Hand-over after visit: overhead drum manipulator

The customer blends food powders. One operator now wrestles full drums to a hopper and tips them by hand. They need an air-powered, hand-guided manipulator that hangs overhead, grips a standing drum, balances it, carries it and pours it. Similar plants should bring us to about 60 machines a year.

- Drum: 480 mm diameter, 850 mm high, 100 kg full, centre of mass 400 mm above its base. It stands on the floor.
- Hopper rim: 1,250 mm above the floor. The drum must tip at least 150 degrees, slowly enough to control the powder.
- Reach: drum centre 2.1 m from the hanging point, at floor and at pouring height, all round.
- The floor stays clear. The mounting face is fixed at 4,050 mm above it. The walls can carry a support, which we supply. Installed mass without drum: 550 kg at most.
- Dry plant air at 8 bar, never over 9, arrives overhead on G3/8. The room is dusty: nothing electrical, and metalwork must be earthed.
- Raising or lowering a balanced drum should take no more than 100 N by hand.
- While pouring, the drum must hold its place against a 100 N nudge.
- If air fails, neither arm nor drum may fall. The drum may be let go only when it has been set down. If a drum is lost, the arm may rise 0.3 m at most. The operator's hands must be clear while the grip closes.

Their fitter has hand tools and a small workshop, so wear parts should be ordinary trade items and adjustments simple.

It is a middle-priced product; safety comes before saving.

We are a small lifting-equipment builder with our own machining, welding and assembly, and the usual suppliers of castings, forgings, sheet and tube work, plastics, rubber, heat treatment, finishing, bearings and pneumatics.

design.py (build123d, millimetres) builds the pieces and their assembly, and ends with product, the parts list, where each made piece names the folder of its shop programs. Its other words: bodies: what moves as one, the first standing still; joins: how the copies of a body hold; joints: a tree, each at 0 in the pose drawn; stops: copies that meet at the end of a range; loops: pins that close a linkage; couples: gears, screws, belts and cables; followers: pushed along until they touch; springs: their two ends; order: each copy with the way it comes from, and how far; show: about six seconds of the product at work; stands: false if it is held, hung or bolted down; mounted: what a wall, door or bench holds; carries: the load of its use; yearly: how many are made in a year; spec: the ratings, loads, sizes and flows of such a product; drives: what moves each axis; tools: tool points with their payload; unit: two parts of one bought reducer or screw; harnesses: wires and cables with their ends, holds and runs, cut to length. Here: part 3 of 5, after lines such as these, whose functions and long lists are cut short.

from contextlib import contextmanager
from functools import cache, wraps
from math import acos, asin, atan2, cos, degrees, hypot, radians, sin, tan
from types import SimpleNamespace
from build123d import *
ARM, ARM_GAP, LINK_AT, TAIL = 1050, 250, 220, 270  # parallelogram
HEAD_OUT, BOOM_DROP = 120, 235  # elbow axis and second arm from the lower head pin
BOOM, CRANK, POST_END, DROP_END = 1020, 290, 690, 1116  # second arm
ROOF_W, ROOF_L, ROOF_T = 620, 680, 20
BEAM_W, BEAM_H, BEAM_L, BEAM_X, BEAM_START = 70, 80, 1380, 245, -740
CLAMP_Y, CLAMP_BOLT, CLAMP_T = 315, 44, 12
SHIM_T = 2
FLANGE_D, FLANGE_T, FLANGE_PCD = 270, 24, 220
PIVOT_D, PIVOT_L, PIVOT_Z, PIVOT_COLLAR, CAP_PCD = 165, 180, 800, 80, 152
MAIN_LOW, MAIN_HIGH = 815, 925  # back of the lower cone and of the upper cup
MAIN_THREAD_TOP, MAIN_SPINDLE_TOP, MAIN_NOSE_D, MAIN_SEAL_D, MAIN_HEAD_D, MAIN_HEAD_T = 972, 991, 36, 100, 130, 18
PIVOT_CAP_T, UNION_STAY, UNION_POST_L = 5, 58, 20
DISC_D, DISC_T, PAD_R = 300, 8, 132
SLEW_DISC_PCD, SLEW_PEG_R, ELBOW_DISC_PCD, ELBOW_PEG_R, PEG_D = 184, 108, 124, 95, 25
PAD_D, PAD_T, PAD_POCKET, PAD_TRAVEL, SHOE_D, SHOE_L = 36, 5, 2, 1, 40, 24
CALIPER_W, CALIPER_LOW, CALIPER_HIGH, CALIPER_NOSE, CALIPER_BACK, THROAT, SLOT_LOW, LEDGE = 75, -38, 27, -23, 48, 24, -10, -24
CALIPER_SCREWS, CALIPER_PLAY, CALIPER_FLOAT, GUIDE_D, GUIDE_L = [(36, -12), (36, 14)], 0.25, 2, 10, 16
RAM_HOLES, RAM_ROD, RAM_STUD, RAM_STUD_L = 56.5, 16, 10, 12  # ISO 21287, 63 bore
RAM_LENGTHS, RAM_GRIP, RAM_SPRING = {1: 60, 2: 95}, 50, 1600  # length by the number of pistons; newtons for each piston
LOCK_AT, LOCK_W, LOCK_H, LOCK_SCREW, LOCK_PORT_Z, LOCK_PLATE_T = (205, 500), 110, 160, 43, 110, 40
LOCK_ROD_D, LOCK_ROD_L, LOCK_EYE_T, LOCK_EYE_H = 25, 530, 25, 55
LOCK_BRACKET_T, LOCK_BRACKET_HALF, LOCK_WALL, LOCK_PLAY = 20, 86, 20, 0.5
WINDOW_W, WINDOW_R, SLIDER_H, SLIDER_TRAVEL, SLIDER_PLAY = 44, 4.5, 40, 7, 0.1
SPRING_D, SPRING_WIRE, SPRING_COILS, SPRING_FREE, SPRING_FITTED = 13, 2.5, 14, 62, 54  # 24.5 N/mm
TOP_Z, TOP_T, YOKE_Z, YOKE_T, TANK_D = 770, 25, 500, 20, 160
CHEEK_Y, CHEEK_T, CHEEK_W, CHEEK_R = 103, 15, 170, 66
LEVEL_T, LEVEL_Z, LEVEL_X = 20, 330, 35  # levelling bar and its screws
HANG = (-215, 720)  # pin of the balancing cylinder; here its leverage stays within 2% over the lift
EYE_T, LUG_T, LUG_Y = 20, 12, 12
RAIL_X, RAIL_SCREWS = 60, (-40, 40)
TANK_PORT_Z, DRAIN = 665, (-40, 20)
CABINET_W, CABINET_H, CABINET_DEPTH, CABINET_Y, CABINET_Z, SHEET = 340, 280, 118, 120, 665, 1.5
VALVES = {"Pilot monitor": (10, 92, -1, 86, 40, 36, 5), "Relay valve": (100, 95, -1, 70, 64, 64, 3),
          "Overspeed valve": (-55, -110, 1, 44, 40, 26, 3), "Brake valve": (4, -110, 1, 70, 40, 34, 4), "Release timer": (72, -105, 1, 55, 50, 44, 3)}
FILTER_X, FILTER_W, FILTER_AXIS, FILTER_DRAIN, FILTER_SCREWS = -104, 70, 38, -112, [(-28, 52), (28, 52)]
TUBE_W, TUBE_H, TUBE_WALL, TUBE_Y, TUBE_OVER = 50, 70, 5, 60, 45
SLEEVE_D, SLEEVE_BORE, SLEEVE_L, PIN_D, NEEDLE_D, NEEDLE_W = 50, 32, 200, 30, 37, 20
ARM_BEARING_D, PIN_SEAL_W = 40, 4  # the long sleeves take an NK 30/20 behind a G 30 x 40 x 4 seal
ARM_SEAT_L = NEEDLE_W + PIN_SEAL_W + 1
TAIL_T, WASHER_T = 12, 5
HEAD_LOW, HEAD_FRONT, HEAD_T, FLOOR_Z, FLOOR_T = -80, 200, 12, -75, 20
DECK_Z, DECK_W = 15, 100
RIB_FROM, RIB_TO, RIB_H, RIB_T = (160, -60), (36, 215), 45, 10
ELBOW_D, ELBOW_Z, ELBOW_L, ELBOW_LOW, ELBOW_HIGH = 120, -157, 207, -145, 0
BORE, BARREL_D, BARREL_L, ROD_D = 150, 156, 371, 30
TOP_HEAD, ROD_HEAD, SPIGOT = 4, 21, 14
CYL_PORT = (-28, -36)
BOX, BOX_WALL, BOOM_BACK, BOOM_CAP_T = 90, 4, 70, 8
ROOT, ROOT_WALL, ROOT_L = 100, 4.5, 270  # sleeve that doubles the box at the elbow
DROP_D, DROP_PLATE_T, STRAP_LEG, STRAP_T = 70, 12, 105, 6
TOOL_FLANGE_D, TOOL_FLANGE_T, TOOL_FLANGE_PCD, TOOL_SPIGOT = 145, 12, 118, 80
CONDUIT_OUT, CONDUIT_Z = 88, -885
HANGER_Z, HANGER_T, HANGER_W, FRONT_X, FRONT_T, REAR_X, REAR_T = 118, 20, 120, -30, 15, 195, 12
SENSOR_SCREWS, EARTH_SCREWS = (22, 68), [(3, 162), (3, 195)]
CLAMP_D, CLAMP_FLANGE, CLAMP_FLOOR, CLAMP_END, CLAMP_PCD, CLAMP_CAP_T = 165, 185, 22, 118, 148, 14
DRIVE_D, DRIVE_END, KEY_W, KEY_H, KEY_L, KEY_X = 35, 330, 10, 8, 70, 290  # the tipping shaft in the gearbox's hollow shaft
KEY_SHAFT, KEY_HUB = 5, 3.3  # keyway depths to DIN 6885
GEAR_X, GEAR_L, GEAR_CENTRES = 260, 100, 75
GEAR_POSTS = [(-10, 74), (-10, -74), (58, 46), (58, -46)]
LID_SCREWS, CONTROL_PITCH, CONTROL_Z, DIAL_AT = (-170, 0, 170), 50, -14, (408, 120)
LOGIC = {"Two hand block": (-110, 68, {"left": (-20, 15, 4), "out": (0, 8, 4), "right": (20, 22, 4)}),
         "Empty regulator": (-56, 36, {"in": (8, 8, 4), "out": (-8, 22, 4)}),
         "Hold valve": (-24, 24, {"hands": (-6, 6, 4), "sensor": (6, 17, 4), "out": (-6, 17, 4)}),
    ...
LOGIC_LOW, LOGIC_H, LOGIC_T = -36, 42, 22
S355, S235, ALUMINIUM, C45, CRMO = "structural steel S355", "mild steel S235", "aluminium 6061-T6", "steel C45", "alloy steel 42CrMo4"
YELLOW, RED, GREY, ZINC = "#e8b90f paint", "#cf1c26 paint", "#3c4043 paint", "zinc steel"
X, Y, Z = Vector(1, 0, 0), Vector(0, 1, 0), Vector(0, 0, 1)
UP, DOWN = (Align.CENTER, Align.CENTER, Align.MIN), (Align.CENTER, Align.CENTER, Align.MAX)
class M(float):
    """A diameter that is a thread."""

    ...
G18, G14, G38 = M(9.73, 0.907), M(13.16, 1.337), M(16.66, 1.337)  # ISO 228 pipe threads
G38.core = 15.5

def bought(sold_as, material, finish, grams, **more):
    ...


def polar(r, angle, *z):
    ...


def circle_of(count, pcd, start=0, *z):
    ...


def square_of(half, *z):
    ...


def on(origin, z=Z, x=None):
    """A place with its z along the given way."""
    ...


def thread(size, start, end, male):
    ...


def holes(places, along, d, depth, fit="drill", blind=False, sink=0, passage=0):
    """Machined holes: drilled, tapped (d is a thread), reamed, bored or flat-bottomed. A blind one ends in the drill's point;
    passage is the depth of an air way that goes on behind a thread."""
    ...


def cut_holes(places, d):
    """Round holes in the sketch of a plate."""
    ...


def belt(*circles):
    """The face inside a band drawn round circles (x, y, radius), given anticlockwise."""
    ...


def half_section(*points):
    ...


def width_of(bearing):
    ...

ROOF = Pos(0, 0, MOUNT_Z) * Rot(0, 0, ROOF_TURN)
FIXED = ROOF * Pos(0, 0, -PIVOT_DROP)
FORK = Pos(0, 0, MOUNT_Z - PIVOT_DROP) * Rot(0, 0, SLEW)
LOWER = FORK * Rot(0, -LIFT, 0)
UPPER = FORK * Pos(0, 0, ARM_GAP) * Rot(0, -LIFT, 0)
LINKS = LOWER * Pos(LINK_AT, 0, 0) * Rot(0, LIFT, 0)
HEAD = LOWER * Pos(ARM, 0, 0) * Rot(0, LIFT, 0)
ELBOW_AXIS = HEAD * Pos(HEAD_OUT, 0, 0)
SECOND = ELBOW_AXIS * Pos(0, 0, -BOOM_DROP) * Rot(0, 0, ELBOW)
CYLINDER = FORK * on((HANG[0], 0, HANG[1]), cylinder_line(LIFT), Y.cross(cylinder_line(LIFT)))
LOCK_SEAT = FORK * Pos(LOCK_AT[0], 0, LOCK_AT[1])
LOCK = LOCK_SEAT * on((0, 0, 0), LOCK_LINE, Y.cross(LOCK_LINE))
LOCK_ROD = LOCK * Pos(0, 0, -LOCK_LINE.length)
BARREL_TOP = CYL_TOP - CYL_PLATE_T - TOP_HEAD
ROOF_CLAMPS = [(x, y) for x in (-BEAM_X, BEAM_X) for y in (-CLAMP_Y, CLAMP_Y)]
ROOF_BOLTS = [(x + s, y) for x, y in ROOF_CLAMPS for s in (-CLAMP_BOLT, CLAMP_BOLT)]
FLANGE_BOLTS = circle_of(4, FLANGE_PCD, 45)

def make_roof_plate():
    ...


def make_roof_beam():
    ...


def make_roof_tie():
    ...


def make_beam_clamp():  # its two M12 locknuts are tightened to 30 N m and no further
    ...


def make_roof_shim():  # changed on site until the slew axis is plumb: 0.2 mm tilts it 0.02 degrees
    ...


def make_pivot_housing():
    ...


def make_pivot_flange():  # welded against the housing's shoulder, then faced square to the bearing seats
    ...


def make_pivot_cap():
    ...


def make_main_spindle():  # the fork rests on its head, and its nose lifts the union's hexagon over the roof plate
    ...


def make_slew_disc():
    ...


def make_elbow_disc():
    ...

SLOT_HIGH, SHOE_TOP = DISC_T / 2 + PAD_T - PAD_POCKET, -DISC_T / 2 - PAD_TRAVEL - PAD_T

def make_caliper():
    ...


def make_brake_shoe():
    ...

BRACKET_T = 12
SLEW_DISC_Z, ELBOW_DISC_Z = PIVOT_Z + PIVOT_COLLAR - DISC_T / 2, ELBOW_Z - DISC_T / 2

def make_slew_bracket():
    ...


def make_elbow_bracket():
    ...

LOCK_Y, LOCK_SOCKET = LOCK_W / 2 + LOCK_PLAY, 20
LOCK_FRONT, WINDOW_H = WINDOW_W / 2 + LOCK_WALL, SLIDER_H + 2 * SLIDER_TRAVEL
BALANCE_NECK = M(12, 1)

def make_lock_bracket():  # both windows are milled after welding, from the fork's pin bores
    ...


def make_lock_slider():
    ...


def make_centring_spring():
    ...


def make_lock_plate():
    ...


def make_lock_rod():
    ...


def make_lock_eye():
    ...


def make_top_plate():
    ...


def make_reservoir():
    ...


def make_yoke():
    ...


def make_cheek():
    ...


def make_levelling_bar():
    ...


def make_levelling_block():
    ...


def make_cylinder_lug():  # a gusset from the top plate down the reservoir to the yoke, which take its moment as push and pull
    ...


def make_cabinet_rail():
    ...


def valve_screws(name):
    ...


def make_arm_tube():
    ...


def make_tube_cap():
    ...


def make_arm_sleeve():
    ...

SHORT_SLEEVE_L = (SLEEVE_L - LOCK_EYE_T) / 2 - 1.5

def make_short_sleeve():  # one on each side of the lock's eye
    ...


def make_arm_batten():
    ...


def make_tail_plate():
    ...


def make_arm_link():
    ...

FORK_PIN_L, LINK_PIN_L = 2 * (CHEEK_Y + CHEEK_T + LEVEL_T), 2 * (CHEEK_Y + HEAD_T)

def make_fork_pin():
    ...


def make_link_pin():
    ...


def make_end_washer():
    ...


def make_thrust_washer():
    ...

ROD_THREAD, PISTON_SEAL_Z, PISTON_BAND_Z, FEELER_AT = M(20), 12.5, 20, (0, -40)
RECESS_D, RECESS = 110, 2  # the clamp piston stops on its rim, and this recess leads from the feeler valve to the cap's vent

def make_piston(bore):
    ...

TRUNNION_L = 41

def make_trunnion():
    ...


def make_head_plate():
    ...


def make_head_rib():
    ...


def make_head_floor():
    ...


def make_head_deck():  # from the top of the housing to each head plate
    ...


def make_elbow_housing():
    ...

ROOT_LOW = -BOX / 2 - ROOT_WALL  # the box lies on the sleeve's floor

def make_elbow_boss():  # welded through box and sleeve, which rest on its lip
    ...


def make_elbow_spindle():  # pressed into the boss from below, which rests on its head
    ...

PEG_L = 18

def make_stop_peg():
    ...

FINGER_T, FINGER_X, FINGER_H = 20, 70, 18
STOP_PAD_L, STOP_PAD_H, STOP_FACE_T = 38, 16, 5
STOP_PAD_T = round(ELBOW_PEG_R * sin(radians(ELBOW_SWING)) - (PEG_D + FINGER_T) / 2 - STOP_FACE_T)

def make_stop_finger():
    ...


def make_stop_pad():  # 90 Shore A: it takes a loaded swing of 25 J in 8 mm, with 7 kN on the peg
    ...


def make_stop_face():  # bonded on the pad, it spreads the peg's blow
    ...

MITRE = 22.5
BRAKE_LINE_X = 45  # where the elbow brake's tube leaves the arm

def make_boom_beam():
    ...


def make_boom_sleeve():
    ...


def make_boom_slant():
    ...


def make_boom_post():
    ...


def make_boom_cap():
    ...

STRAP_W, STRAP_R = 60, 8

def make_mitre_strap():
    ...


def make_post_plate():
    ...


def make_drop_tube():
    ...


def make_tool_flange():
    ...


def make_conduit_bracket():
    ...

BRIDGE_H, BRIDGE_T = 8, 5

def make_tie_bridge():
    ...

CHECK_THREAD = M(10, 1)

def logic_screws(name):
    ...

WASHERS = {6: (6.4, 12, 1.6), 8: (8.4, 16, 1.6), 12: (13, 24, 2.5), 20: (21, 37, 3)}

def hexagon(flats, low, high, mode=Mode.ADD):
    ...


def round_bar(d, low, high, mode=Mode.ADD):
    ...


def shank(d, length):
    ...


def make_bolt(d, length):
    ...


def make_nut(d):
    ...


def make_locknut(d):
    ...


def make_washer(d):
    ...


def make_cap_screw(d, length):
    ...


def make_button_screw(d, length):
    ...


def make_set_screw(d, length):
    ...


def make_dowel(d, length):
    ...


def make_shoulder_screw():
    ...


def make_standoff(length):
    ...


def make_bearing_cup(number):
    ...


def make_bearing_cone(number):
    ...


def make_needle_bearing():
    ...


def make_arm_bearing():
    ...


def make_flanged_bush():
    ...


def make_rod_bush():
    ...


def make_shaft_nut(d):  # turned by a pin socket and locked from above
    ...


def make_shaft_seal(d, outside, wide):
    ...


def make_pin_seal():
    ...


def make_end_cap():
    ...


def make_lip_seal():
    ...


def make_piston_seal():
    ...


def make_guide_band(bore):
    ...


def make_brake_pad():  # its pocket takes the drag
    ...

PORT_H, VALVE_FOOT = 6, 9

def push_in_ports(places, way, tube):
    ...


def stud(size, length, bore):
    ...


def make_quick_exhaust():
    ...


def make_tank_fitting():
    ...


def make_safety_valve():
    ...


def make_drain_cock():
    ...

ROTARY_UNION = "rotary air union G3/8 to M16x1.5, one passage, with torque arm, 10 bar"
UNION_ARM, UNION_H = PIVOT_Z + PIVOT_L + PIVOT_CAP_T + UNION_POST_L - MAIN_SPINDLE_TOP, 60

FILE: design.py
@bought(ROTARY_UNION, "aluminium", "aluminium", 140)
def make_union_body():
    with BuildPart() as body:
        round_bar(36, 8, UNION_H)
        extrude(Pos(0, 0, UNION_ARM) * belt((0, 0, 16), (UNION_STAY, 0, 8)), 3, dir=Z)
        round_bar(18.1, 8, 42, Mode.SUBTRACT)
        holes([(UNION_STAY, 0, UNION_ARM)], Z, 6.6, 3)
        holes([(0, 0, UNION_H)], -Z, G38, UNION_H - 42)
    return body.part


@bought(ROTARY_UNION, "stainless steel", "stainless steel", 80)
def make_union_rotor():
    with BuildPart() as rotor:
        hexagon(22, 0, 7.9)
        round_bar(18, 7, 41.9)
        stud(M(16, 1.5), 12, 9)
        round_bar(9, 0, 42, Mode.SUBTRACT)
    return rotor.part


@bought("check valve G3/8, 10 bar", "brass", "nickel", 70)
def make_inlet_check():
    with BuildPart() as valve:
        hexagon(24, 0, 40)
        stud(G38, 10, 9)
        round_bar(9, 0, 40, Mode.SUBTRACT)
        holes([(0, 0, 40)], -Z, G38, 12)
    return valve.part


BRAKE_RAM, RAM_PORT = "short-stroke air cylinder 63 x 10, {} piston, rod sprung out with 1600 N a piston, drawn back by 6 bar", 10


@bought(BRAKE_RAM, "aluminium", "aluminium", lambda pistons: 300 + 450 * pistons)
def make_brake_cylinder(pistons):
    length = RAM_LENGTHS[pistons]
    with BuildPart() as body:
        with BuildSketch():
            RectangleRounded(CALIPER_W - 1, CALIPER_W - 1, 8)
            cut_holes(square_of(RAM_HOLES / 2), 6.4)
        extrude(amount=-length)
        round_bar(RAM_ROD + 0.1, 20 - length, 0, Mode.SUBTRACT)
        holes(square_of(RAM_HOLES / 2, -length), Z, 11, length - RAM_GRIP)
        holes([(0, (CALIPER_W - 1) / 2, RAM_PORT - length)], -Y, G18, 8)
    return body.part


@bought(BRAKE_RAM, "stainless steel", "stainless steel", lambda pistons: 70 * pistons)
def make_brake_rod(pistons):
    top = SHOE_TOP - SHOE_L - CALIPER_LOW
    with BuildPart() as rod:
        round_bar(RAM_ROD, 20 - RAM_LENGTHS[pistons], top)
        holes([(0, 0, top)], -Z, M(RAM_STUD), RAM_STUD_L + 3)
    return rod.part


@bought("rod lock for a 25 mm rod, spring-applied, released by air at 5 bar, holds 20 kN both ways", "aluminium", "aluminium", 6500)
def make_rod_lock():
    with BuildPart() as lock:
        with BuildSketch():
            RectangleRounded(LOCK_W - 2, LOCK_W - 2, 12)
        extrude(amount=LOCK_H)
        chamfer(lock.faces().sort_by(Axis.Z)[-1].edges(), 3)
        holes([(0, 0, 0)], Z, LOCK_ROD_D, LOCK_H, sink=LOCK_ROD_D + 2)
        holes(square_of(LOCK_SCREW, 0), Z, M(8), 20)
        holes([(0, LOCK_W / 2 - 1, LOCK_PORT_Z)], -Y, G18, 8)
    return lock.part


BALANCE_PORTS = {"in": (13, 0, 8), "timer": (13, 0, 20), "lock": (13, 0, 32)}


@bought("3/2 plunger valve, normally closed, M12x1 neck, two outlets, 4 mm push-in", "aluminium", "aluminium", 90)
def make_balance_valve():  # its plunger is pressed
    tip = LOCK_WALL + SLIDER_PLAY
    with BuildPart() as valve:
        Box(26, 18, 40, align=UP)
        shank(BALANCE_NECK, 14)
        thread(BALANCE_NECK, (0, 0, 0), (0, 0, -14), True)
        revolve(half_section((0, -tip), (1, -tip), (2.5, 1.5 - tip), (2.5, 0), (0, 0)), Axis.Z)
        push_in_ports(BALANCE_PORTS.values(), X, 4)
        holes([(-13, 0, 20)], X, 4, 4)  # exhaust
    return valve.part


def valve_ports(name):
    """Feet of a cabinet valve's ports, from its own middle."""
    _, _, side, _, length, high, count = VALVES[name]
    return [((k - (count - 1) / 2) * 17, side * length / 2, 0.6 * high) for k in range(count)]


def cabinet_valve(name, tubes, knob=0):
    x, y, side, w, length, high, _ = VALVES[name]
    with BuildSketch() as foot:
        RectangleRounded(w, length, 3)
    extrude(foot.sketch, high)
    for sx, sy in valve_screws(name):
        with Locations((sx - x, sy - y, 0)):
            round_bar(4.5, 0, VALVE_FOOT, Mode.SUBTRACT)
            round_bar(9, VALVE_FOOT, high, Mode.SUBTRACT)
    for at, tube in zip(valve_ports(name), tubes):
        push_in_ports([at], side * Y, tube)
    if knob:
        with Locations((0, 0, high)):
            Cone(knob / 2 + 6, knob / 2 - 2, 14, align=UP)
        round_bar(knob, high + 14, high + 34)


BRANCH_X = FILTER_W / 2 + 24
FILTER_PORTS = {"in": ((-FILTER_W / 2 - 11, -12, FILTER_AXIS + 8), Z, 10), "tool": ((BRANCH_X, -22, FILTER_AXIS + 14), -Y, 10), "relay": ((BRANCH_X, -22, FILTER_AXIS - 8), -Y, 8),
                "monitor": ((BRANCH_X + 12, 14, FILTER_AXIS - 14), X, 4), "drain": ((0, FILTER_DRAIN, FILTER_AXIS), -Y, 6)}


@bought("filter regulator G1/2, 40 micron, 0.5 to 10 bar, with gauge, automatic drain, branch module and push-in fittings", "aluminium", "dark grey paint", 1100)
def make_filter_regulator():  # it hangs upright
    with BuildPart() as unit:
        with Locations((0, 8, 0)):
            Box(FILTER_W, 64, FILTER_AXIS + 32, align=UP)
        with Locations((0, 48, 0)):
            Box(FILTER_W, 22, VALVE_FOOT, align=UP)
        with Locations((BRANCH_X - 6, 0, FILTER_AXIS)):
            Box(36, 44, 52)
        with Locations((-FILTER_W / 2 - 10, -12, FILTER_AXIS)):
            Box(20, 18, 16)
        with Locations(on((0, 0, FILTER_AXIS), Y)):
            round_bar(54, FILTER_DRAIN + 14, 0)  # bowl
            round_bar(20, FILTER_DRAIN, 0)
            round_bar(44, 0, 84)  # bonnet and knob
            round_bar(38, 84, 116)
        with Locations((0, 20, FILTER_AXIS + 32)):
            Cylinder(20, 12, align=UP)  # gauge
        holes(FILTER_SCREWS, Z, 4.5, VALVE_FOOT)
        for at, way, tube in FILTER_PORTS.values():
            push_in_ports([at], way, tube)
    return unit.part


@bought("3/2 pressure sequence valve G1/8, normally closed, set to 3 bar, with a through pilot port, two outlets and push-in fittings", "aluminium", "aluminium", 260)
def make_pilot_monitor():  # supply, outlet, pilot in, outlet, pilot through
    with BuildPart() as valve:
        cabinet_valve("Pilot monitor", (4, 4, 6, 4, 4), 20)
    return valve.part


@bought("pilot-operated relieving regulator G1/2, 1:1, with a 4.2 mm exhaust choke, silencer and push-in fittings", "aluminium", "dark grey paint", 720)
def make_relay_valve():  # pilot, supply, outlet
    with BuildPart() as valve:
        cabinet_valve("Relay valve", (4, 8, 12), 40)
    return valve.part


@bought("3/2 low-pressure amplifier valve, normally open, set to switch at 25 mbar, with push-in fittings", "aluminium", "black plastic", 130)
def make_overspeed_valve():  # pilot, supply, outlet
    with BuildPart() as valve:
        cabinet_valve("Overspeed valve", (4, 4, 4), 14)
    return valve.part


@bought("3/2 pressure sequence valve G1/8, normally closed, set to 7 bar, with two outlets and push-in fittings", "aluminium", "aluminium", 230)
def make_brake_valve():  # outlet, outlet, supply, pilot
    with BuildPart() as valve:
        cabinet_valve("Brake valve", (4, 4, 4, 6), 20)
    return valve.part


@bought("3/2 anti-release valve, open under its set pilot pressure, with 0 to 5 s timer, push-in fittings", "aluminium", "black plastic", 240)
def make_release_timer():  # supply, pilot, outlet
    with BuildPart() as valve:
        cabinet_valve("Release timer", (4, 4, 6), 22)
    return valve.part


CONDUIT_D, GLAND_H = 30, 34


@bought("conduit fitting M32x1.5", "PA6", "grey plastic", 30)
def make_conduit_gland():
    with BuildPart() as gland:
        hexagon(41, 0, 8)
        round_bar(38, 8, GLAND_H)
        stud(M(32, 1.5), 12, 26)
        round_bar(CONDUIT_D, 4, GLAND_H, Mode.SUBTRACT)
    return gland.part


@bought("hex lock nut M{}x1.5", "brass", "nickel", 12)
def make_panel_nut(d):
    with BuildPart() as nut:
        hexagon(36 if d == 32 else 30, 0, 4)
        holes([(0, 0, 0)], Z, M(d, 1.5), 4)
    return nut.part


@bought("rubber grommet for a {} mm hole, {} mm panel", "rubber", "black rubber", 3)
def make_grommet(hole, panel):
    r = hole / 2
    with BuildPart() as grommet:
        revolve(half_section((r - 3, -2.5), (r - 0.5, -2.5), (r + 1, 0), (r, 0), (r, panel), (r + 2.5, panel), (r + 2.5, panel + 2.5), (r - 3, panel + 2.5)), Axis.Z)
    return grommet.part


MOUNT_H = 6


@bought("self-adhesive cable tie mount 16 x 16", "PA6", "black plastic", 1)
def make_tie_mount():
    with BuildPart() as mount:
        Box(16, 16, 2, align=UP)
        Box(10, 5, MOUNT_H, align=UP)
        with Locations((0, 0, 2)):
            Box(5, 5, 2.5, align=UP, mode=Mode.SUBTRACT)
    return mount.part


@bought("screw-on cable tie anchor 14 x 12, tapped M5", "aluminium", "aluminium", 5)
def make_tie_anchor():
    with BuildPart() as anchor:
        Box(12, 14, 14, align=UP)
        with Locations((0, 0, 9.5)):
            Box(5, 14, 2.5, align=UP, mode=Mode.SUBTRACT)
        holes([(0, 0, 0)], Z, M(5), 8.5)
    return anchor.part


# ================================================================ tipping drive
# 10 N m x 64 x 0.4 gives 256 N m; a full drum taken from the floor, its centre 233 mm under the axis, asks 229.
GEARBOX, AIR_MOTOR = "worm gearbox size 75, 64:1, self-locking, hollow shaft 35, 300 N m", "reversible vane air motor with planetary head, 0.25 kW, 240 rpm, 10 N m"
GEAR_RATIO, MOTOR_Z, MOTOR_PCD, HEAD_L, MOTOR_L = 64, 75, 85, 160, 262
WHEEL_D, WHEEL_HUB = 126, 50
WORM = on((-GEAR_CENTRES, 0, GEAR_L / 2), Y, Z)


@bought(GEARBOX, "aluminium", RED, 5200)
def make_gearbox_case():
    with BuildPart() as case:
        with BuildSketch():
            Circle(78)
            with Locations(*GEAR_POSTS):
                Circle(12)
        extrude(amount=GEAR_L)
        with BuildSketch(Plane(WORM).offset(-105)):
            RegularPolygon(46, 8, major_radius=False, rotation=22.5)
        extrude(amount=150)
        with Locations(WORM):
            round_bar(76, -112, MOTOR_Z)
            round_bar(98, MOTOR_Z - 12, MOTOR_Z)
            round_bar(23.2, -70, MOTOR_Z - 5, Mode.SUBTRACT)
            round_bar(16, 0, MOTOR_Z, Mode.SUBTRACT)
        round_bar(WHEEL_D + 2, GEAR_L / 2 - 13, GEAR_L / 2 + 13, Mode.SUBTRACT)
        round_bar(WHEEL_HUB + 0.1, 0, GEAR_L - 10, Mode.SUBTRACT)
        holes([(y, z, 0) for y, z in GEAR_POSTS], Z, 8.5, GEAR_L)
        holes([(WORM * Pos(at)).position for at in circle_of(4, MOTOR_PCD, 45, MOTOR_Z)], -Y, M(6), 12)
    return case.part

@bought(GEARBOX, "phosphor bronze", "bronze", 3200)
def make_worm_wheel():  # its hollow shaft centres the gearbox, and the posts take the torque
    with BuildPart() as wheel:
        round_bar(WHEEL_D, GEAR_L / 2 - 12.9, GEAR_L / 2 + 12.9)
        round_bar(WHEEL_HUB, -10, GEAR_L - 11)
        holes([(0, 0, -10)], Z, DRIVE_D, GEAR_L, sink=DRIVE_D + 2)
        Box(DRIVE_D / 2 + KEY_HUB, KEY_W, 2 * GEAR_L, align=(Align.MIN, Align.CENTER, Align.CENTER), mode=Mode.SUBTRACT)
    return wheel.part


def keyed_shaft(low, high, play, mode):
    round_bar(12 + play, low, high, mode)
    with Locations((0, 0, low)):
        Box(7.5 + play, 4 + play, high - low, align=(Align.MIN, Align.CENTER, Align.MIN), mode=mode)


@bought(GEARBOX, "case-hardening steel 16MnCr5", "ground steel", 600)
def make_worm():
    with BuildPart() as worm:
        round_bar(23, -69.9, MOTOR_Z - 5.1)
        keyed_shaft(MOTOR_Z - 32, MOTOR_Z, 0, Mode.SUBTRACT)
    return worm.part


@bought(AIR_MOTOR, "aluminium", RED, 1500)
def make_motor_head():
    with BuildPart() as head:
        round_bar(68, 8, HEAD_L)
        chamfer(head.edges().sort_by(Axis.Z)[-1], 4)
        round_bar(98, 0, 8)
        with Locations(on((0, 0, HEAD_L - 22), -X)):
            round_bar(34, 0, 62)
        round_bar(20.1, 0, HEAD_L, Mode.SUBTRACT)
        holes(circle_of(4, MOTOR_PCD, 45, 0), Z, 6.6, 8)
    return head.part


@bought(AIR_MOTOR, C45, "dark grey paint", 600)
def make_motor_stator():
    with BuildPart() as stator:
        round_bar(50, HEAD_L, MOTOR_L)
        round_bar(36.2, HEAD_L, MOTOR_L - 20, Mode.SUBTRACT)
        holes(circle_of(2, 34, 0, MOTOR_L), -Z, M(5), 12)
    return stator.part


@bought(AIR_MOTOR, C45, "steel", 500)
def make_motor_rotor():
    with BuildPart() as rotor:
        round_bar(36, HEAD_L + 0.1, MOTOR_L - 20.1)
        round_bar(20, 0.5, HEAD_L + 1)
        round_bar(12, -6, 1)
        keyed_shaft(-30, -6, 0, Mode.ADD)
    return rotor.part


PORT_BLOCK_H, PORT_BLOCK_W, TIP_PILOTS, TIP_INLET = 28, 30, (45, 88), (60, 0, 0)
TIP_EXHAUSTS = [((0, 0, PORT_BLOCK_H), Z), ((66, PORT_BLOCK_W / 2, PORT_BLOCK_H / 2), Y)]  # for pouring, and for the way back


@bought("5/3 air-piloted motor valve, sprung to its closed centre, 900 l/min, with pressure limiter, 8 mm push-in", "aluminium", "#7f9cc0 paint", 300)
def make_tip_valve():
    with BuildPart() as block:
        with Locations((40, 0, 0)):
            Box(126, PORT_BLOCK_W, PORT_BLOCK_H, align=UP)
        chamfer(block.edges(), 2)
        holes(circle_of(2, 34, 0, 0), Z, 5.5, PORT_BLOCK_H)
        for at, way in TIP_EXHAUSTS:
            holes([at], -way, G18, 9)
        holes([(x, -PORT_BLOCK_W / 2, PORT_BLOCK_H / 2) for x in TIP_PILOTS], Y, G18, 9)
        push_in_ports([TIP_INLET], -Z, 8)
    return block.part


@bought("exhaust flow control G1/8 with silencer, needle and locknut, 0 to 900 l/min", "brass", "nickel", 18)
def make_flow_control():
    with BuildPart() as control:
        hexagon(13, 0, 5)
        with Locations((0, 0, 5)):
            Cone(6.4, 5.5, 16, align=UP)
        hexagon(8, 21, 24)
        round_bar(4, 24, 29)
        stud(G18, 6, 6)
    return control.part


# ================================================================ controls
CHECK_L, CHECK_SUNK = 32, 0.5


@bought("pilot-operated check valve cartridge M10x1 with its seals, pilot at its head, 10 bar", "brass", "nickel", 14)
def make_grip_check():  # in the clamp cap, behind every hose and turning seal; the air that opens the jaws presses on its head
    outlet = CHECK_SUNK - SPIGOT - CLAMP_CAP_T / 2
    with BuildPart() as valve:
        shank(CHECK_THREAD, 9)
        thread(CHECK_THREAD, (0, 0, 0), (0, 0, -9), True)
        shank(CHECK_THREAD.core - 0.15, CHECK_L)
        hexagon(5, -3, 0, Mode.SUBTRACT)
        round_bar(4.5, -CHECK_L, outlet + 3, Mode.SUBTRACT)
        holes([(0, -5, outlet)], Y, 4, 10)
    return valve.part


FEELER, FEELER_L, FEELER_OUT = "2/2 pin-operated poppet valve cartridge M8, sprung shut, 10 bar", 20, 1.5


@bought(FEELER, "brass", "brass", 6)
def make_feeler_valve():  # in the clamp piston: jaws that close on nothing push it open on the cap, and the grip pressure blows off
    with BuildPart() as valve:
        shank(8, FEELER_L)
        thread(M(8), (0, 0, 0), (0, 0, -FEELER_L), True)
        round_bar(3.05, -FEELER_L, 0, Mode.SUBTRACT)
        round_bar(5.05, -14 - FEELER_OUT, -10, Mode.SUBTRACT)
        hexagon(4, -3, 0, Mode.SUBTRACT)
    return valve.part


@bought(FEELER, "stainless steel", "stainless steel", 1)
def make_feeler_pin():
    with BuildPart() as pin:
        round_bar(3, -10, RECESS + FEELER_OUT)
        round_bar(5, -14, -10)
    return pin.part


@bought("vent cock G1/8 with a sunk 5 mm square for a loose key, soft seat, 10 bar", "brass", "brass", 20)
def make_vent_cock():  # behind the grip check: opened with the fitter's key, it lets the jaws go slack whatever the valves do
    with BuildPart() as cock:
        hexagon(14, 0, 7)
        round_bar(13.5, 7, 16)
        chamfer(cock.edges().sort_by(Axis.Z)[-1], 0.5)
        round_bar(11, 10, 16, Mode.SUBTRACT)
        with Locations((0, 0, 9)):
            Box(5, 5, 6, align=UP)
        stud(G18, 6, 4)
    return cock.part


SENSOR_L, SENSOR_H, SENSOR_T = 88, 32, 24
SENSOR_AT = on((sum(SENSOR_SCREWS) / 2, -HANGER_W / 2, HANGER_Z + HANGER_T / 2), -Y, X)
SENSOR_PORTS = {"through": (SENSOR_L / 2, -16, 18), "in": (SENSOR_L / 2, -6, 18), "signal": (SENSOR_L / 2, 4, 18)}


@bought("3/2 pressure sequence valve, normally closed, set to 6 bar, with a through port, 4 mm push-in", "aluminium", "grey paint", 190)
def make_grip_sensor():
    with BuildPart() as valve:
        with Locations((0, -6, 0)):
            Box(SENSOR_L, SENSOR_H, SENSOR_T, align=UP)
        chamfer(valve.edges().filter_by(Axis.Z), 1)
        holes([(x - sum(SENSOR_SCREWS) / 2, 0, 0) for x in SENSOR_SCREWS], Z, 4.5, SENSOR_T)
        holes([(0, -6 - SENSOR_H / 2, SENSOR_T / 2)], Y, 4, 4)  # exhaust
        push_in_ports(SENSOR_PORTS.values(), X, 4)
    return valve.part


def console_valve(name, thick=LOGIC_T):
    y, wide, ports = LOGIC[name]
    with Locations((0, LOGIC_LOW, 0)):
        Box(wide, LOGIC_H, thick, align=(Align.CENTER, Align.MIN, Align.MIN))
    holes([(u - y, v, 0) for u, v in logic_screws(name)], Z, M(4), 11)
    for along, off, tube in ports.values():
        push_in_ports([(along, LOGIC_LOW, off)], -Y, tube)
    holes([(0, CONTROL_Z, thick)], -Z, 6, 4)  # exhaust


@bought("miniature precision regulator, 0 to 6 bar, set by a screw, 4 mm push-in", "aluminium", "aluminium", 140)
def make_empty_regulator():
    with BuildPart() as valve:
        console_valve("Empty regulator", 30)
    return valve.part


@bought("pneumatic two-hand control block to ISO 13851 type IIIA, 0.5 s, 4 mm push-in", "aluminium", "black plastic", 210)
def make_two_hand_block():
    with BuildPart() as valve:
        console_valve("Two hand block", 30)
    return valve.part


@bought("5/3 air-piloted grip valve, sprung to its vented centre, with an inlet throttle, on a supply sub-base, 8 and 4 mm push-in", "aluminium", "aluminium", 330)
def make_grip_valve():
    with BuildPart() as valve:
        console_valve("Grip valve")
    return valve.part


@bought("shuttle valve (OR element), 4 mm push-in", "aluminium", "black plastic", 45)
def make_hold_valve():
    with BuildPart() as valve:
        console_valve("Hold valve")
    return valve.part


@bought("two-pressure valve (AND element), 4 mm push-in", "aluminium", "black plastic", 45)
def make_release_valve():
    with BuildPart() as valve:
        console_valve("Release valve")
    return valve.part


@bought("3/2 air-piloted changeover valve, returned by a spring and a second pilot, 0.3 mm nozzle in one inlet, 4 mm push-in tees", "aluminium", "aluminium", 110)
def make_load_valve():
    with BuildPart() as valve:
        console_valve("Load valve")
    return valve.part


PANEL_THREAD = M(22, 1)
# for each port its place along and behind the panel, and its tube
PANEL_PORTS = {"Button valve": {"in": (-9, -24, 4), "out": (9, -24, 4)}, "Stop valve": {"in": (-9, -16, 8), "out": (9, -16, 8)},
               "Selector valve": {"braked": (-11, -24, 4), "in": (0, -24, 4), "free": (11, -24, 4), "braked left": (-11, -12, 4), "braked right": (0, -12, 4)},
               "Lever valve": {"up": (-11, -24, 4), "in": (0, -24, 4), "down": (11, -24, 4)}}


def panel_valve(name, exhausts):
    Box(34, 30, 32, align=DOWN)
    holes([(0, 0, 0)], -Z, PANEL_THREAD, 12)
    for x, z, tube in PANEL_PORTS[name].values():
        push_in_ports([(x, -15, z)], -Y, tube)
    holes([(x, 0, -32) for x in exhausts], Z, 5, 4)


@bought("3/2 valve for a 22 mm operator, normally closed, open exhaust, 4 mm push-in", "PA6", "black plastic", 45)
def make_button_valve():
    with BuildPart() as valve:
        panel_valve("Button valve", [0])
    return valve.part


@bought("3/2 valve for a 22 mm operator, normally open, 550 l/min, open exhaust, 8 mm push-in", "aluminium", "aluminium", 95)
def make_stop_valve():
    with BuildPart() as valve:
        panel_valve("Stop valve", [0])
    return valve.part


@bought("5/2 valve for a 22 mm operator, two open exhausts, 4 mm push-in, with a triple branch on one outlet", "PA6", "black plastic", 55)
def make_selector_valve():
    with BuildPart() as valve:
        panel_valve("Selector valve", [-8, 8])
    return valve.part


@bought("5/3 valve for a 22 mm operator, vented centre, two open exhausts, 4 mm push-in", "PA6", "black plastic", 55)
def make_lever_valve():
    with BuildPart() as valve:
        panel_valve("Lever valve", [-8, 8])
    return valve.part


def bezel():
    revolve(half_section((0, 0), (15, 0), (15, 7), (13, 9), (0, 9)), Axis.Z)
    shank(PANEL_THREAD, 11)
    thread(PANEL_THREAD, (0, 0, 0), (0, 0, -11), True)


def guarded_button():
    bezel()
    round_bar(28, 7, 18)
    round_bar(24, 9, 18, Mode.SUBTRACT)
    round_bar(22, 9, 12)


@bought("push button operator 22 mm with full guard, black", "PA6", "black plastic", 18)
def make_grip_button():
    with BuildPart() as button:
        guarded_button()
    return button.part


@bought("push button operator 22 mm with full guard, red", "PA6", "red plastic", 18)
def make_release_button():
    with BuildPart() as button:
        guarded_button()
    return button.part


@bought("latching mushroom stop operator 40 mm, red", "PA6", "red plastic", 40)
def make_stop_button():
    with BuildPart() as button:
        bezel()
        revolve(half_section((0, 9), (9, 9), (9, 18), (20, 20), (20, 27), (12, 32), (0, 33)), Axis.Z)
    return button.part


@bought("selector operator 22 mm, two positions", "PA6", "black plastic", 22)
def make_brake_selector():
    with BuildPart() as selector:
        bezel()
        with Locations((0, 0, 9)):
            Box(7, 26, 16, align=UP)
    return selector.part


@bought("lever operator 22 mm, sprung to its middle", "brass", "brass", 45)
def make_tilt_lever():
    with BuildPart() as lever:
        bezel()
        revolve(half_section((0, 9), (8, 9), (4, 18), (4, 28), (7, 32), (7, 44), (0, 46)), Axis.Z)
    return lever.part


GAUGE_STEM = 10


@bought("panel pressure gauge 40 mm, 0 to 10 bar, 4 mm push-in", "stainless steel", "stainless steel", 70)
def make_balance_gauge():
    with BuildPart() as gauge:
        round_bar(40, 0, 14)
        round_bar(36, 12, 14, Mode.SUBTRACT)
        with Locations((0, 0, 11.6)), PolarLocations(15, 21, -45, 270, endpoint=True):
            Box(4, 0.6, 1, align=UP, mode=Mode.SUBTRACT)
        with Locations((0, 4, 12)):
            Box(1.2, 16, 0.8, align=UP)
        shank(25, GAUGE_STEM)
        thread(M(25, 1.5), (0, 0, 0), (0, 0, -GAUGE_STEM), True)
        push_in_ports([(0, 0, -GAUGE_STEM)], -Z, 4)
    return gauge.part


DIAL_STEM, DIAL_BODY, DIAL_PORTS = 14, 42, (-5.5, 5.5)


@bought("load preselector: precision regulator with a 100 mm dial and two stops, 4 mm push-in", "aluminium", RED, 520)
def make_preselector():
    with BuildPart() as dial:
        round_bar(100, 6, 24)
        fillet(dial.edges().sort_by(Axis.Z)[-1], 8)
        round_bar(40, 0, 6)
        round_bar(44, 24, 42)
        with Locations((0, 0, 23.5)), PolarLocations(36, 11, -60, 330):
            Box(9, 1.2, 1, align=UP, mode=Mode.SUBTRACT)
        shank(25, DIAL_STEM)
        thread(M(25, 1.5), (0, 0, 0), (0, 0, -DIAL_STEM), True)
        round_bar(22, -DIAL_BODY, 0)
        push_in_ports([(0, y, -DIAL_BODY) for y in DIAL_PORTS], -Z, 4)
    return dial.part


# ================================================================ where each copy goes, in the order of assembly
# Glue on a thread is anaerobic thread locker or, on a plug or fitting, thread sealant.
PLACES, BODIES, JOINS, STEPS = {}, {"roof": []}, [], [[]]


def point(frame, *at):
    return [round(v, 3) for v in (frame * Pos(*at)).position]


def toward(frame, way):
    return [round(v, 6) for v in (frame * Pos(Vector(way).normalized())).position - frame.position]


def join(copy, **kinds):
    JOINS.extend([copy, other, kind] for kind, others in kinds.items() for other in ([others] if isinstance(others, str) else others))


def put(part, body, at, way=Z, travel=60, path=None, **joins):
    """Fits a copy of a piece, or of (piece, sizes...). It comes from way, or along path, in its own axes."""
    function, *sizes = part if isinstance(part, tuple) else (part,)
    name = function.title(*sizes)
    PLACES.setdefault(name, []).append(at)
    copy = f"{name}-{len(PLACES[name])}"
    BODIES.setdefault(body, []).append(copy)
    join(copy, **joins)
    moves = {"path": [list(Vector(toward(at, move)) * move.length) for move in path]} if path else {"from": toward(at, way), "travel": travel}
    STEPS[-1].append({"put": [copy], **(moves if STEPS[-1] else {})})
    return copy


@contextmanager
def group(name, frame, way, travel):
    """What is fitted inside is built aside first."""
    STEPS.append([])
    yield
    steps = STEPS.pop()
    first = not any("put" in step for step in STEPS[-1])
    STEPS[-1] += [{"group": name, "steps": steps}, {"put": ["@" + name], **({} if first else {"from": toward(frame, way), "travel": travel})}]


@contextmanager
def at_once():
    """What is fitted inside goes in together."""
    count = len(STEPS[-1])
    yield
    STEPS[-1][count:] = [{**STEPS[-1][count], "put": [copy for step in STEPS[-1][count:] for copy in step["put"]]}]


def screws(part, body, frame, places, way, **joins):
    with at_once():
        return [put(part, body, frame * on(at, way), travel=part[-1] + 12, **joins) for at in places]


def screws_from_below(part, body, frame, places, into):
    """Screws that are brought in from the side, under a flange."""
    return [put(part, body, frame * on((x, y), -Z, (x, y)), path=[(part[-1] + 1) * Z, 100 * X], glue=into) for x, y in places]


def beside(frame, side, y, thick):
    """The place of an upright plate, its inner face y to that side of the frame."""
    return frame * Pos(0, y + thick if side > 0 else -y, 0) * Rot(90, 0, 0)


def taper_bearing(number, at, housing, shaft, way, travel):
    """housing and shaft: the body and the copy that each ring sits in."""
    with at_once():
        put((make_bearing_cup, number), housing[0], at, way, travel, press=housing[1])
        put((make_bearing_cone, number), shaft[0], at, way, travel, press=shaft[1])


def capped_pin(part, body, at, length, washer=make_end_washer):
    pin = put(part, body, at, travel=length + 20)
    for end in (at * Pos(0, 0, length), at * Rot(180, 0, 0)):
        put(washer, body, end, travel=20)
        put((make_bolt, 12, 20), body, end * Pos(0, 0, WASHER_T), travel=30, glue=pin)


def arm_pin(pin, length, body, frame, way):
    for side in SIDES:
        put(make_thrust_washer, body, frame * on((0, side * (SLEEVE_L / 2 + 0.2), 0), side * Y, way), X, 130)
    capped_pin(pin, body, frame * on((0, length / 2, 0), -Y), length)


def locating_plates(part, body, at, way, carrier):
    for side in SIDES:
        put(part, body, beside(at, side, CALIPER_W / 2 + CALIPER_PLAY, BRACKET_T), way, weld=carrier)


def disc_brake(name, at, pistons, lead):
    """A floating caliper with its pads and cylinder; gives the place of its air fitting, whose tube leaves along lead."""
    ram, body, shoe = at * Pos(0, 0, CALIPER_LOW), name + " caliper", name + " shoe"
    fitting = ram * on((0, (CALIPER_W - 1) / 2, RAM_PORT - RAM_LENGTHS[pistons]), Y, lead)
    with group(name + " brake unit", at, X, 120):
        caliper = put(make_caliper, body, at)
        put(make_brake_pad, body, at * Pos(0, 0, DISC_T / 2), -Z, glue=caliper)
        with group(name + " brake cylinder", at, -Z, 60):
            with at_once():
                put((make_brake_cylinder, pistons), body, ram)
                rod = put((make_brake_rod, pistons), shoe, ram)
            carrier = put(make_brake_shoe, shoe, at * Pos(0, 0, SHOE_TOP - SHOE_L), glue=rod)
            put(make_brake_pad, shoe, at * Pos(0, 0, SHOE_TOP), glue=carrier)
        screws((make_cap_screw, 6, RAM_GRIP + 10), body, ram, square_of(RAM_HOLES / 2, -RAM_GRIP), -Z)
    for side in SIDES:
        with at_once():
            for x, z in CALIPER_SCREWS:
                put(make_shoulder_screw, body, at * on((x, side * CALIPER_W / 2, z), side * Y), travel=40, glue=caliper)
    put(make_quick_exhaust, body, fitting, travel=20)
    return fitting


def trunnions(body, frame, end, bolt, into):
    """end: how far from the middle their sockets end."""
    for side in SIDES:
        at = frame * on((0, side * (end + TRUNNION_L), 0), side * Y)
        put(make_trunnion, body, at)
        put((make_bolt, 10, bolt), body, at * Pos(0, 0, 4), travel=90, glue=into)


SPRINGS = []


def lift_lock():
    """Lock, sliders, springs, balance valve and rod; gives the place of the lock's air fitting."""
    fitting = LOCK * on((0, LOCK_W / 2 - 1, LOCK_PLATE_T / 2 + LOCK_PORT_Z), Y, X)
    with group("lock on its plate", LOCK_SEAT, X, 160):
        plate = put(make_lock_plate, "lock", LOCK * on((0, LOCK_W / 2, 0), -Y, X))
        put(make_rod_lock, "lock", LOCK * Pos(0, 0, LOCK_PLATE_T / 2))
        screws((make_cap_screw, 8, 55), "lock", LOCK, square_of(LOCK_SCREW, -LOCK_PLATE_T / 2), -Z)
    for side in SIDES:
        put(make_lock_slider, "lock sliders", beside(LOCK_SEAT, side, LOCK_Y, LOCK_BRACKET_T), -side * Z)
    trunnions("lock", LOCK, LOCK_W / 2 - LOCK_SOCKET, 65, plate)
    for k, side in enumerate(SIDES, 1):
        for way in SIDES:
            at = LOCK_SEAT * on((0, side * (LOCK_Y + LOCK_BRACKET_T / 2), way * SLIDER_H / 2), way * Z)
            SPRINGS.append({"copy": put(make_centring_spring, "fork", at), "from": ["fork", point(at, 0, 0, SPRING_FITTED)], "to": ["lock sliders", point(at, 0, 0, 0)]})
            put((make_set_screw, 16, 12), "fork", at * Pos(0, 0, SPRING_FITTED + 12), travel=20, glue=f"Lock bracket-{k}")  # set to centre the lock's own weight
    put(make_quick_exhaust, "lock", fitting, travel=20)
    put(make_balance_valve, "fork", BALANCE, glue="Lock bracket-1")
    with group("lock rod with eye", LOCK, -Z, 260):
        eye = put(make_lock_eye, "lock rod", beside(LOCK_ROD, 1, -LOCK_EYE_T / 2, LOCK_EYE_T))
        put(make_rod_bush, "lock rod", LOCK_ROD * on((0, -10, 0), Y), press=eye)
        put(make_lock_rod, "lock rod", LOCK_ROD * Pos(0, 0, LOCK_EYE_H), glue=eye)
    return fitting


def conduit_gland(body, at, thick):
    gland = put(make_conduit_gland, body, at)
    put((make_panel_nut, 32), body, at * on((0, 0, -thick), -Z), travel=20)
    return gland


TIES, CONDUIT_R = {}, CONDUIT_D / 2 + 0.3


def hold(frame, at, along, **by):
    return {**by, "at": point(frame, *at), "along": toward(frame, along)}


def tie_bridge(name, body, at, carrier):
    """at: on the carrier's face, x along the conduit."""
    bridge = put(make_tie_bridge, body, beside(at, 1, -BRIDGE_T / 2, BRIDGE_T), Y, 20, weld=carrier)
    TIES[name] = hold(at, (0, 0, BRIDGE_H + CONDUIT_R), X, tie=bridge)


def tie_mount(name, body, at, carrier, bundle=10):
    TIES[name] = hold(at, (0, 0, MOUNT_H + bundle / 2), X, tie=put(make_tie_mount, body, at, travel=20, glue=carrier))


def piston(bore, body, at, rod):
    put((make_piston, bore), body, at, glue=rod)  # thread sealant
    put(make_lip_seal if bore == BORE else make_piston_seal, body, at * Pos(0, 0, PISTON_SEAL_Z))
    put((make_guide_band, bore), body, at * Pos(0, 0, PISTON_BAND_Z + 0.1))
    STEPS[-1][-1] = {"put": STEPS[-1][-1]["put"], "in_place": "wound"}


SIDES = (1, -1)
SLEW_BRAKE = FORK * on((0, -PAD_R, SLEW_DISC_Z), Z, -Y)
BALANCE = LOCK_SEAT * on((LOCK_FRONT, LOCK_Y + LOCK_BRACKET_T / 2, 0), X, Z)
ELBOW_BRAKE = SECOND * on((-PAD_R, 0, BOOM_DROP + ELBOW_DISC_Z), Z, -X)

# roof support
BEAMS = ROOF * Pos(0, 0, ROOF_T + SHIM_T)
with group("roof frame", ROOF, Z, 100):
    put(make_roof_tie, "roof", BEAMS * on((BEAM_W / 2 - BEAM_X, -ROOF_L / 2 - 22, BEAM_H / 2), X, Z))
    for side in SIDES:
        put(make_roof_beam, "roof", BEAMS * on((side * BEAM_X, BEAM_START, BEAM_H / 2), Y, X), side * X, weld="Roof tie-1")
with group("roof plate with shims", ROOF, -Z, 60):
    put(make_roof_plate, "roof", ROOF)
    with at_once():
        for x, y in ROOF_CLAMPS:
            put(make_roof_shim, "roof", ROOF * Pos(x, y, ROOF_T))
with at_once():
    for x, y in ROOF_CLAMPS:
        put(make_beam_clamp, "roof", BEAMS * Pos(x, y, BEAM_H))
screws((make_bolt, 12, 140), "roof", ROOF, ROOF_BOLTS, -Z)
screws((make_washer, 12), "roof", BEAMS * Pos(0, 0, BEAM_H + CLAMP_T), ROOF_BOLTS, Z)
screws((make_locknut, 12), "roof", BEAMS * Pos(0, 0, BEAM_H + CLAMP_T + WASHERS[12][2]), ROOF_BOLTS, Z)

# fork and main pivot
with group("turret", FORK, -Z, 200):
    with group("fork weldment", FORK, Z, 100):  # MAG fillet welds, airtight round the reservoir
        put(make_top_plate, "fork", FORK * Pos(0, 0, TOP_Z))
        put(make_main_spindle, "fork", FORK * Pos(0, 0, TOP_Z + TOP_T), -Z, 240, weld="Top plate-1")
        put(make_reservoir, "fork", FORK * Pos(0, 0, YOKE_Z + YOKE_T), -Z, weld="Top plate-1")
        put(make_yoke, "fork", FORK * Pos(0, 0, YOKE_Z), -Z, weld="Reservoir-1")
        locating_plates(make_slew_bracket, "fork", SLEW_BRAKE, Y, "Top plate-1")
        for side in SIDES:
            put(make_lock_bracket, "fork", beside(LOCK_SEAT, side, LOCK_Y, LOCK_BRACKET_T), -Y, weld="Yoke-1")
        for side in SIDES:
            put(make_cylinder_lug, "fork", beside(FORK * Pos(HANG[0], 0, HANG[1]), side, LUG_Y, LUG_T), -X, 200, weld=["Top plate-1", "Reservoir-1", "Yoke-1"])
            put(make_cabinet_rail, "fork", FORK * Pos(side * RAIL_X, CABINET_Y - 7.5, YOKE_Z + YOKE_T), Y, weld=["Top plate-1", "Yoke-1"])
            cheek = put(make_cheek, "fork", beside(FORK, side, CHEEK_Y, CHEEK_T), -Y, weld="Yoke-1")
            for way in SIDES:
                put(make_levelling_block, "fork", FORK * on((way * (LEVEL_X - 9), side * (CHEEK_Y + CHEEK_T + 14), LEVEL_Z), way * X, -way * side * Z), Y, weld=cheek)
    with group("pivot", FORK, Z, 220):
        put(make_pivot_housing, "roof", FIXED * Pos(0, 0, PIVOT_Z))
        put(make_pivot_flange, "roof", ROOF * Pos(0, 0, -FLANGE_T), weld="Pivot housing-1")
        put(make_slew_disc, "roof", FIXED * Pos(0, 0, SLEW_DISC_Z - DISC_T / 2), -Z, 100)
        screws((make_cap_screw, 8, 20), "roof", FIXED, circle_of(6, SLEW_DISC_PCD, 0, SLEW_DISC_Z - DISC_T / 2), -Z)
        taper_bearing("30216", FIXED * on((0, 0, MAIN_LOW + width_of("30216")), -Z), ("roof", "Pivot housing-1"), ("fork", "Main spindle-1"), Z, 60)
        put((make_shaft_seal, MAIN_SEAL_D, 140, 12), "roof", FIXED * Pos(0, 0, PIVOT_Z + 1), -Z, press="Pivot housing-1")
    taper_bearing("30216", FIXED * Pos(0, 0, MAIN_HIGH), ("roof", "Pivot housing-1"), ("fork", "Main spindle-1"), Z, 80)
    put((make_shaft_nut, 80), "fork", FORK * Pos(0, 0, MAIN_HIGH + width_of("30216")), glue="Main spindle-1")
    put(make_pivot_cap, "roof", FIXED * Pos(0, 0, PIVOT_Z + PIVOT_L))
    screws((make_cap_screw, 5, 12), "roof", FIXED, circle_of(4, CAP_PCD, 45, PIVOT_Z + PIVOT_L + PIVOT_CAP_T), Z)
    put((make_standoff, UNION_POST_L), "roof", FIXED * Pos(UNION_STAY, 0, PIVOT_Z + PIVOT_L + PIVOT_CAP_T))
    UNION = FIXED * Pos(0, 0, MAIN_SPINDLE_TOP)
    with at_once():
        put(make_union_body, "roof", UNION)
        put(make_union_rotor, "fork", UNION)
    put((make_button_screw, 6, 12), "roof", UNION * Pos(UNION_STAY, 0, UNION_ARM + 3))
    put(make_inlet_check, "roof", UNION * Pos(0, 0, UNION_H))
    TANK_OUTLET = FORK * on((0, TANK_D / 2, TANK_PORT_Z), Y)
    put(make_tank_fitting, "fork", TANK_OUTLET, glue="Reservoir-1")
    put(make_safety_valve, "fork", FORK * on((TANK_D / 2, 0, TANK_PORT_Z), X), glue="Reservoir-1")
    put(make_drain_cock, "fork", FORK * on((*DRAIN, YOKE_Z), -Z), glue="Yoke-1")
    tie_mount("tie", "fork", FORK * on((91, -30, TOP_Z), -Z, -Y), "Top plate-1")
    tie_mount("lug", "fork", FORK * on((-165, LUG_Y + LUG_T, 688), Y, -X), "Cylinder lug-1")
    LOCK_PORT = lift_lock()
screws((make_washer, 20), "roof", ROOF * Pos(0, 0, ROOF_T), FLANGE_BOLTS, Z)
screws((make_bolt, 20, 55), "roof", ROOF * Pos(0, 0, ROOF_T + WASHERS[20][2]), FLANGE_BOLTS, Z, glue="Pivot flange-1")
SLEW_BRAKE_PORT = disc_brake("slew", SLEW_BRAKE, 2, -Z)

# parallelogram
for arm, frame in (("upper arm", UPPER), ("lower arm", LOWER)):
    with group(arm + " weldment", FORK, -Z, 520):
        tubes = [frame * on((-TUBE_OVER, side * TUBE_Y, 0), X, Y) for side in SIDES]
        left = put(make_arm_tube, arm, tubes[0])
        stations = (0, LINK_AT, ARM) if frame is LOWER else (0, ARM)
        seats = [(frame * on((s, SLEEVE_L / 2, 0), -Y), SLEEVE_L) for s in stations]
        sleeves = [put(make_arm_sleeve, arm, at, travel=100, weld=left) for at, _ in seats]
        right = put(make_arm_tube, arm, tubes[1], -X, 100, weld=sleeves)
        if frame is UPPER:
            for side, tube in zip(SIDES, (left, right)):
                seats.append((frame * on((LINK_AT, side * SLEEVE_L / 2, 0), -side * Y), SHORT_SLEEVE_L))
                sleeves.append(put(make_short_sleeve, arm, seats[-1][0], -Z, 100, weld=tube))
        else:
            put(make_arm_batten, arm, frame * on((0, 0, -TUBE_H / 2), -Z), weld=[left, right])
        for side, tube, at in zip(SIDES, (left, right), tubes):
            put(make_tube_cap, arm, at * Rot(180, 0, 0), weld=tube)
            put(make_tube_cap, arm, at * Pos(0, 0, ARM + 2 * TUBE_OVER), weld=tube)
            if frame is LOWER:
                put(make_tail_plate, arm, beside(frame, side, TUBE_Y + TUBE_W / 2, TAIL_T), -side * Z, weld=tube)
        if frame is LOWER:
            for name, s in (("arm 1", 130), ("arm 2", 430)):  # the conduit keeps to the lower arm
                tie_bridge(name, arm, frame * Pos(s, TUBE_Y, TUBE_H / 2), left)
        for sleeve, (at, length) in zip(sleeves, seats):
            if length == SLEEVE_L:
                for mouth in (at * Rot(180, 0, 0), at * Pos(0, 0, length)):
                    put(make_arm_bearing, arm, mouth * Pos(0, 0, -ARM_SEAT_L), press=sleeve)
                    put(make_pin_seal, arm, mouth * Pos(0, 0, -PIN_SEAL_W - 0.5), press=sleeve)
            else:
                put(make_needle_bearing, arm, at * Pos(0, 0, 1), -Z, press=sleeve)
                put(make_needle_bearing, arm, at * Pos(0, 0, length - NEEDLE_W - 1), path=[(NEEDLE_W + 4) * Z, 80 * Y], press=sleeve)
        if frame is LOWER:
            for k, side in enumerate(SIDES, 1):
                put(make_flanged_bush, arm, frame * on((-TAIL, side * (TUBE_Y + TUBE_W / 2), 0), -side * Y), press=f"Tail plate-{k}")
for side in SIDES:
    put(make_levelling_bar, "fork", beside(FORK, side, CHEEK_Y + CHEEK_T, LEVEL_T), -side * Z)
for z in (0, ARM_GAP):
    arm_pin(make_fork_pin, FORK_PIN_L, "fork", FORK * Pos(0, 0, z), X)
for side in SIDES:
    for way in SIDES:
        at = FORK * on((0, side * (CHEEK_Y + CHEEK_T + 14), LEVEL_Z), way * X, Z)
        put((make_nut, 12), "fork", at * Pos(0, 0, LEVEL_X + 9))
        put((make_bolt, 12, 45), "fork", at * Pos(0, 0, 18 + 45))
for side in SIDES:
    put(make_arm_link, "links", beside(LINKS, side, CHEEK_Y, HEAD_T), -side * Z)
for z in (0, ARM_GAP):
    arm_pin(make_link_pin, LINK_PIN_L, "links", LINKS * Pos(0, 0, z), X)

# second arm and head
BENDS = [SECOND * Pos(BOOM - CRANK, 0, 0), SECOND * Pos(BOOM, 0, -CRANK) * Rot(0, 2 * MITRE, 0)]
DROP_GLAND, ROOT_AXIS = SECOND * Pos(BOOM - CONDUIT_OUT, 0, CONDUIT_Z + 4), SECOND * Pos(0, 0, ROOT_LOW + ROOT / 2)

with group("forearm", HEAD, X, 400):
    with group("second arm weldment", HEAD, Z, 100):
        put(make_boom_beam, "second arm", SECOND * on((-BOOM_BACK, 0, 0), X, Z))
        put(make_boom_sleeve, "second arm", ROOT_AXIS * on((-BOOM_BACK, 0, 0), X, Z), -Z, ROOT_L + 20, weld="Boom beam-1")
        put(make_elbow_boss, "second arm", SECOND, -Z, 160, weld=["Boom sleeve-1", "Boom beam-1"])
        put(make_boom_cap, "second arm", ROOT_AXIS * on((-BOOM_BACK, 0, 0), -X), weld="Boom sleeve-1")
        locating_plates(make_elbow_bracket, "second arm", ELBOW_BRAKE, X, "Boom cap-1")
        put(make_stop_finger, "second arm", beside(ROOT_AXIS * Pos(0, 0, ROOT / 2), 1, -FINGER_T / 2, FINGER_T), Y, weld="Boom sleeve-1")
        put(make_boom_slant, "second arm", BENDS[0] * on((0, 0, 0), X - Z, X + Z), weld="Boom beam-1")
        put(make_boom_post, "second arm", BENDS[1] * on((0, 0, 0), X - Z, X + Z), weld="Boom slant-1")
        for bend, tube in zip(BENDS, ("Boom beam-1", "Boom post-1")):
            up, along = polar(BOX / 2 / cos(radians(MITRE)) - STRAP_R, MITRE)
            put(make_mitre_strap, "second arm", bend * on((along, 0, up + STRAP_R + STRAP_T), -Z, X), -Z, weld=[tube, "Boom slant-1"])
        put(make_post_plate, "second arm", SECOND * Pos(BOOM, 0, -POST_END), -Z, weld="Boom post-1")
        put(make_drop_tube, "second arm", SECOND * Pos(BOOM, 0, TOOL_FLANGE_T - DROP_END), -Z, weld="Post plate-1")
        put(make_tool_flange, "second arm", SECOND * Pos(BOOM, 0, -DROP_END), -Z, weld="Drop tube-1")
        put(make_conduit_bracket, "second arm", SECOND * Pos(BOOM, 0, CONDUIT_Z), -X, weld="Drop tube-1")
        tie_bridge("boom", "second arm", SECOND * on((565, 0, -BOX / 2), -Z), "Boom beam-1")
        tie_bridge("slant", "second arm", BENDS[1] * on((-215, 0, -BOX / 2), -Z), "Boom slant-1")
        tie_bridge("post", "second arm", SECOND * on((BOOM - BOX / 2, 0, -560), -X, -Z), "Boom post-1")
    put(make_elbow_spindle, "second arm", SECOND, -Z, 350, press="Elbow boss-1")
    for side in SIDES:
        at = ROOT_AXIS * on((FINGER_X + STOP_PAD_L / 2, side * FINGER_T / 2, (ROOT + FINGER_H) / 2), side * Y)
        pad = put(make_stop_pad, "second arm", at, glue="Stop finger-1")
        put(make_stop_face, "second arm", at * Pos(0, 0, STOP_PAD_T), glue=pad)
    conduit_gland("second arm", DROP_GLAND, 4)
    put(make_tie_mount, "second arm", ROOT_AXIS * on((120, -ROOT / 2, -32), -Y), travel=20, glue="Boom sleeve-1")
    with group("head weldment", HEAD, Z, 240):
        put(make_head_floor, "head", ELBOW_AXIS * Pos(0, 0, FLOOR_Z))
        put(make_elbow_housing, "head", ELBOW_AXIS * Pos(0, 0, ELBOW_Z), -Z, 150, weld="Head floor-1")
        rib_way = Vector(RIB_TO[0] - RIB_FROM[0], 0, RIB_TO[1] - RIB_FROM[1])
        for side in SIDES:
            plate = put(make_head_plate, "head", beside(HEAD, side, CHEEK_Y, HEAD_T), -side * Z, weld="Head floor-1")
            put(make_head_rib, "head", HEAD * on((RIB_FROM[0], side * (CHEEK_Y + HEAD_T), RIB_FROM[1]), rib_way.cross(side * Y), rib_way) * Pos(0, 0, -RIB_T / 2), Y, weld=plate)
            put(make_head_deck, "head", ELBOW_AXIS * Pos(0, 0, DECK_Z) * Rot(0, 0, 90 - 90 * side), weld=[plate, "Elbow housing-1"])
        taper_bearing("30211", ELBOW_AXIS * on((0, 0, ELBOW_LOW + width_of("30211")), -Z), ("head", "Elbow housing-1"), ("second arm", "Elbow spindle-1"), Z, 60)
        put((make_shaft_seal, 70, 100, 10), "head", ELBOW_AXIS * Pos(0, 0, ELBOW_Z + 0.5), -Z, press="Elbow housing-1")
        screws((make_dowel, 8, 16), "head", ELBOW_AXIS, circle_of(2, ELBOW_DISC_PCD, 90, ELBOW_Z + 8.5), -Z, press="Elbow housing-1")
        with group("elbow disc with peg", HEAD, -Z, 60):
            put(make_elbow_disc, "head", ELBOW_AXIS * Pos(0, 0, ELBOW_Z - DISC_T))
            at = ELBOW_AXIS * Pos(-ELBOW_PEG_R, 0, ELBOW_Z)
            peg = put(make_stop_peg, "head", at * Pos(0, 0, -DISC_T - PEG_L), -Z)
            put((make_cap_screw, 12, 25), "head", at, glue=peg)
        screws((make_cap_screw, 8, 20), "head", ELBOW_AXIS, circle_of(6, ELBOW_DISC_PCD, 0, ELBOW_Z - DISC_T), -Z)
    taper_bearing("30211", ELBOW_AXIS * Pos(0, 0, ELBOW_HIGH), ("head", "Elbow housing-1"), ("second arm", "Elbow spindle-1"), Z, 80)
    put((make_shaft_nut, 55), "second arm", ELBOW_AXIS * Pos(0, 0, ELBOW_HIGH + width_of("30211")), glue="Elbow spindle-1")
    put(make_end_cap, "head", ELBOW_AXIS * Pos(0, 0, ELBOW_Z + ELBOW_L - 11), press="Elbow housing-1")
    ELBOW_BRAKE_PORT = disc_brake("elbow", ELBOW_BRAKE, 1, -X)
    put((make_grommet, 16, BOX_WALL + (ROOT - BOX) // 2), "second arm", SECOND * on((BRAKE_LINE_X, BOX_WALL - BOX / 2, 0), -Y))
for z in (0, ARM_GAP):
    arm_pin(make_link_pin, LINK_PIN_L, "head", HEAD * Pos(0, 0, z), -X)

# balancing cylinder
ANTI_FALL_AT = CYLINDER * Pos(*CYL_PORT, BARREL_TOP + TOP_HEAD) * Rot(0, 0, 215)
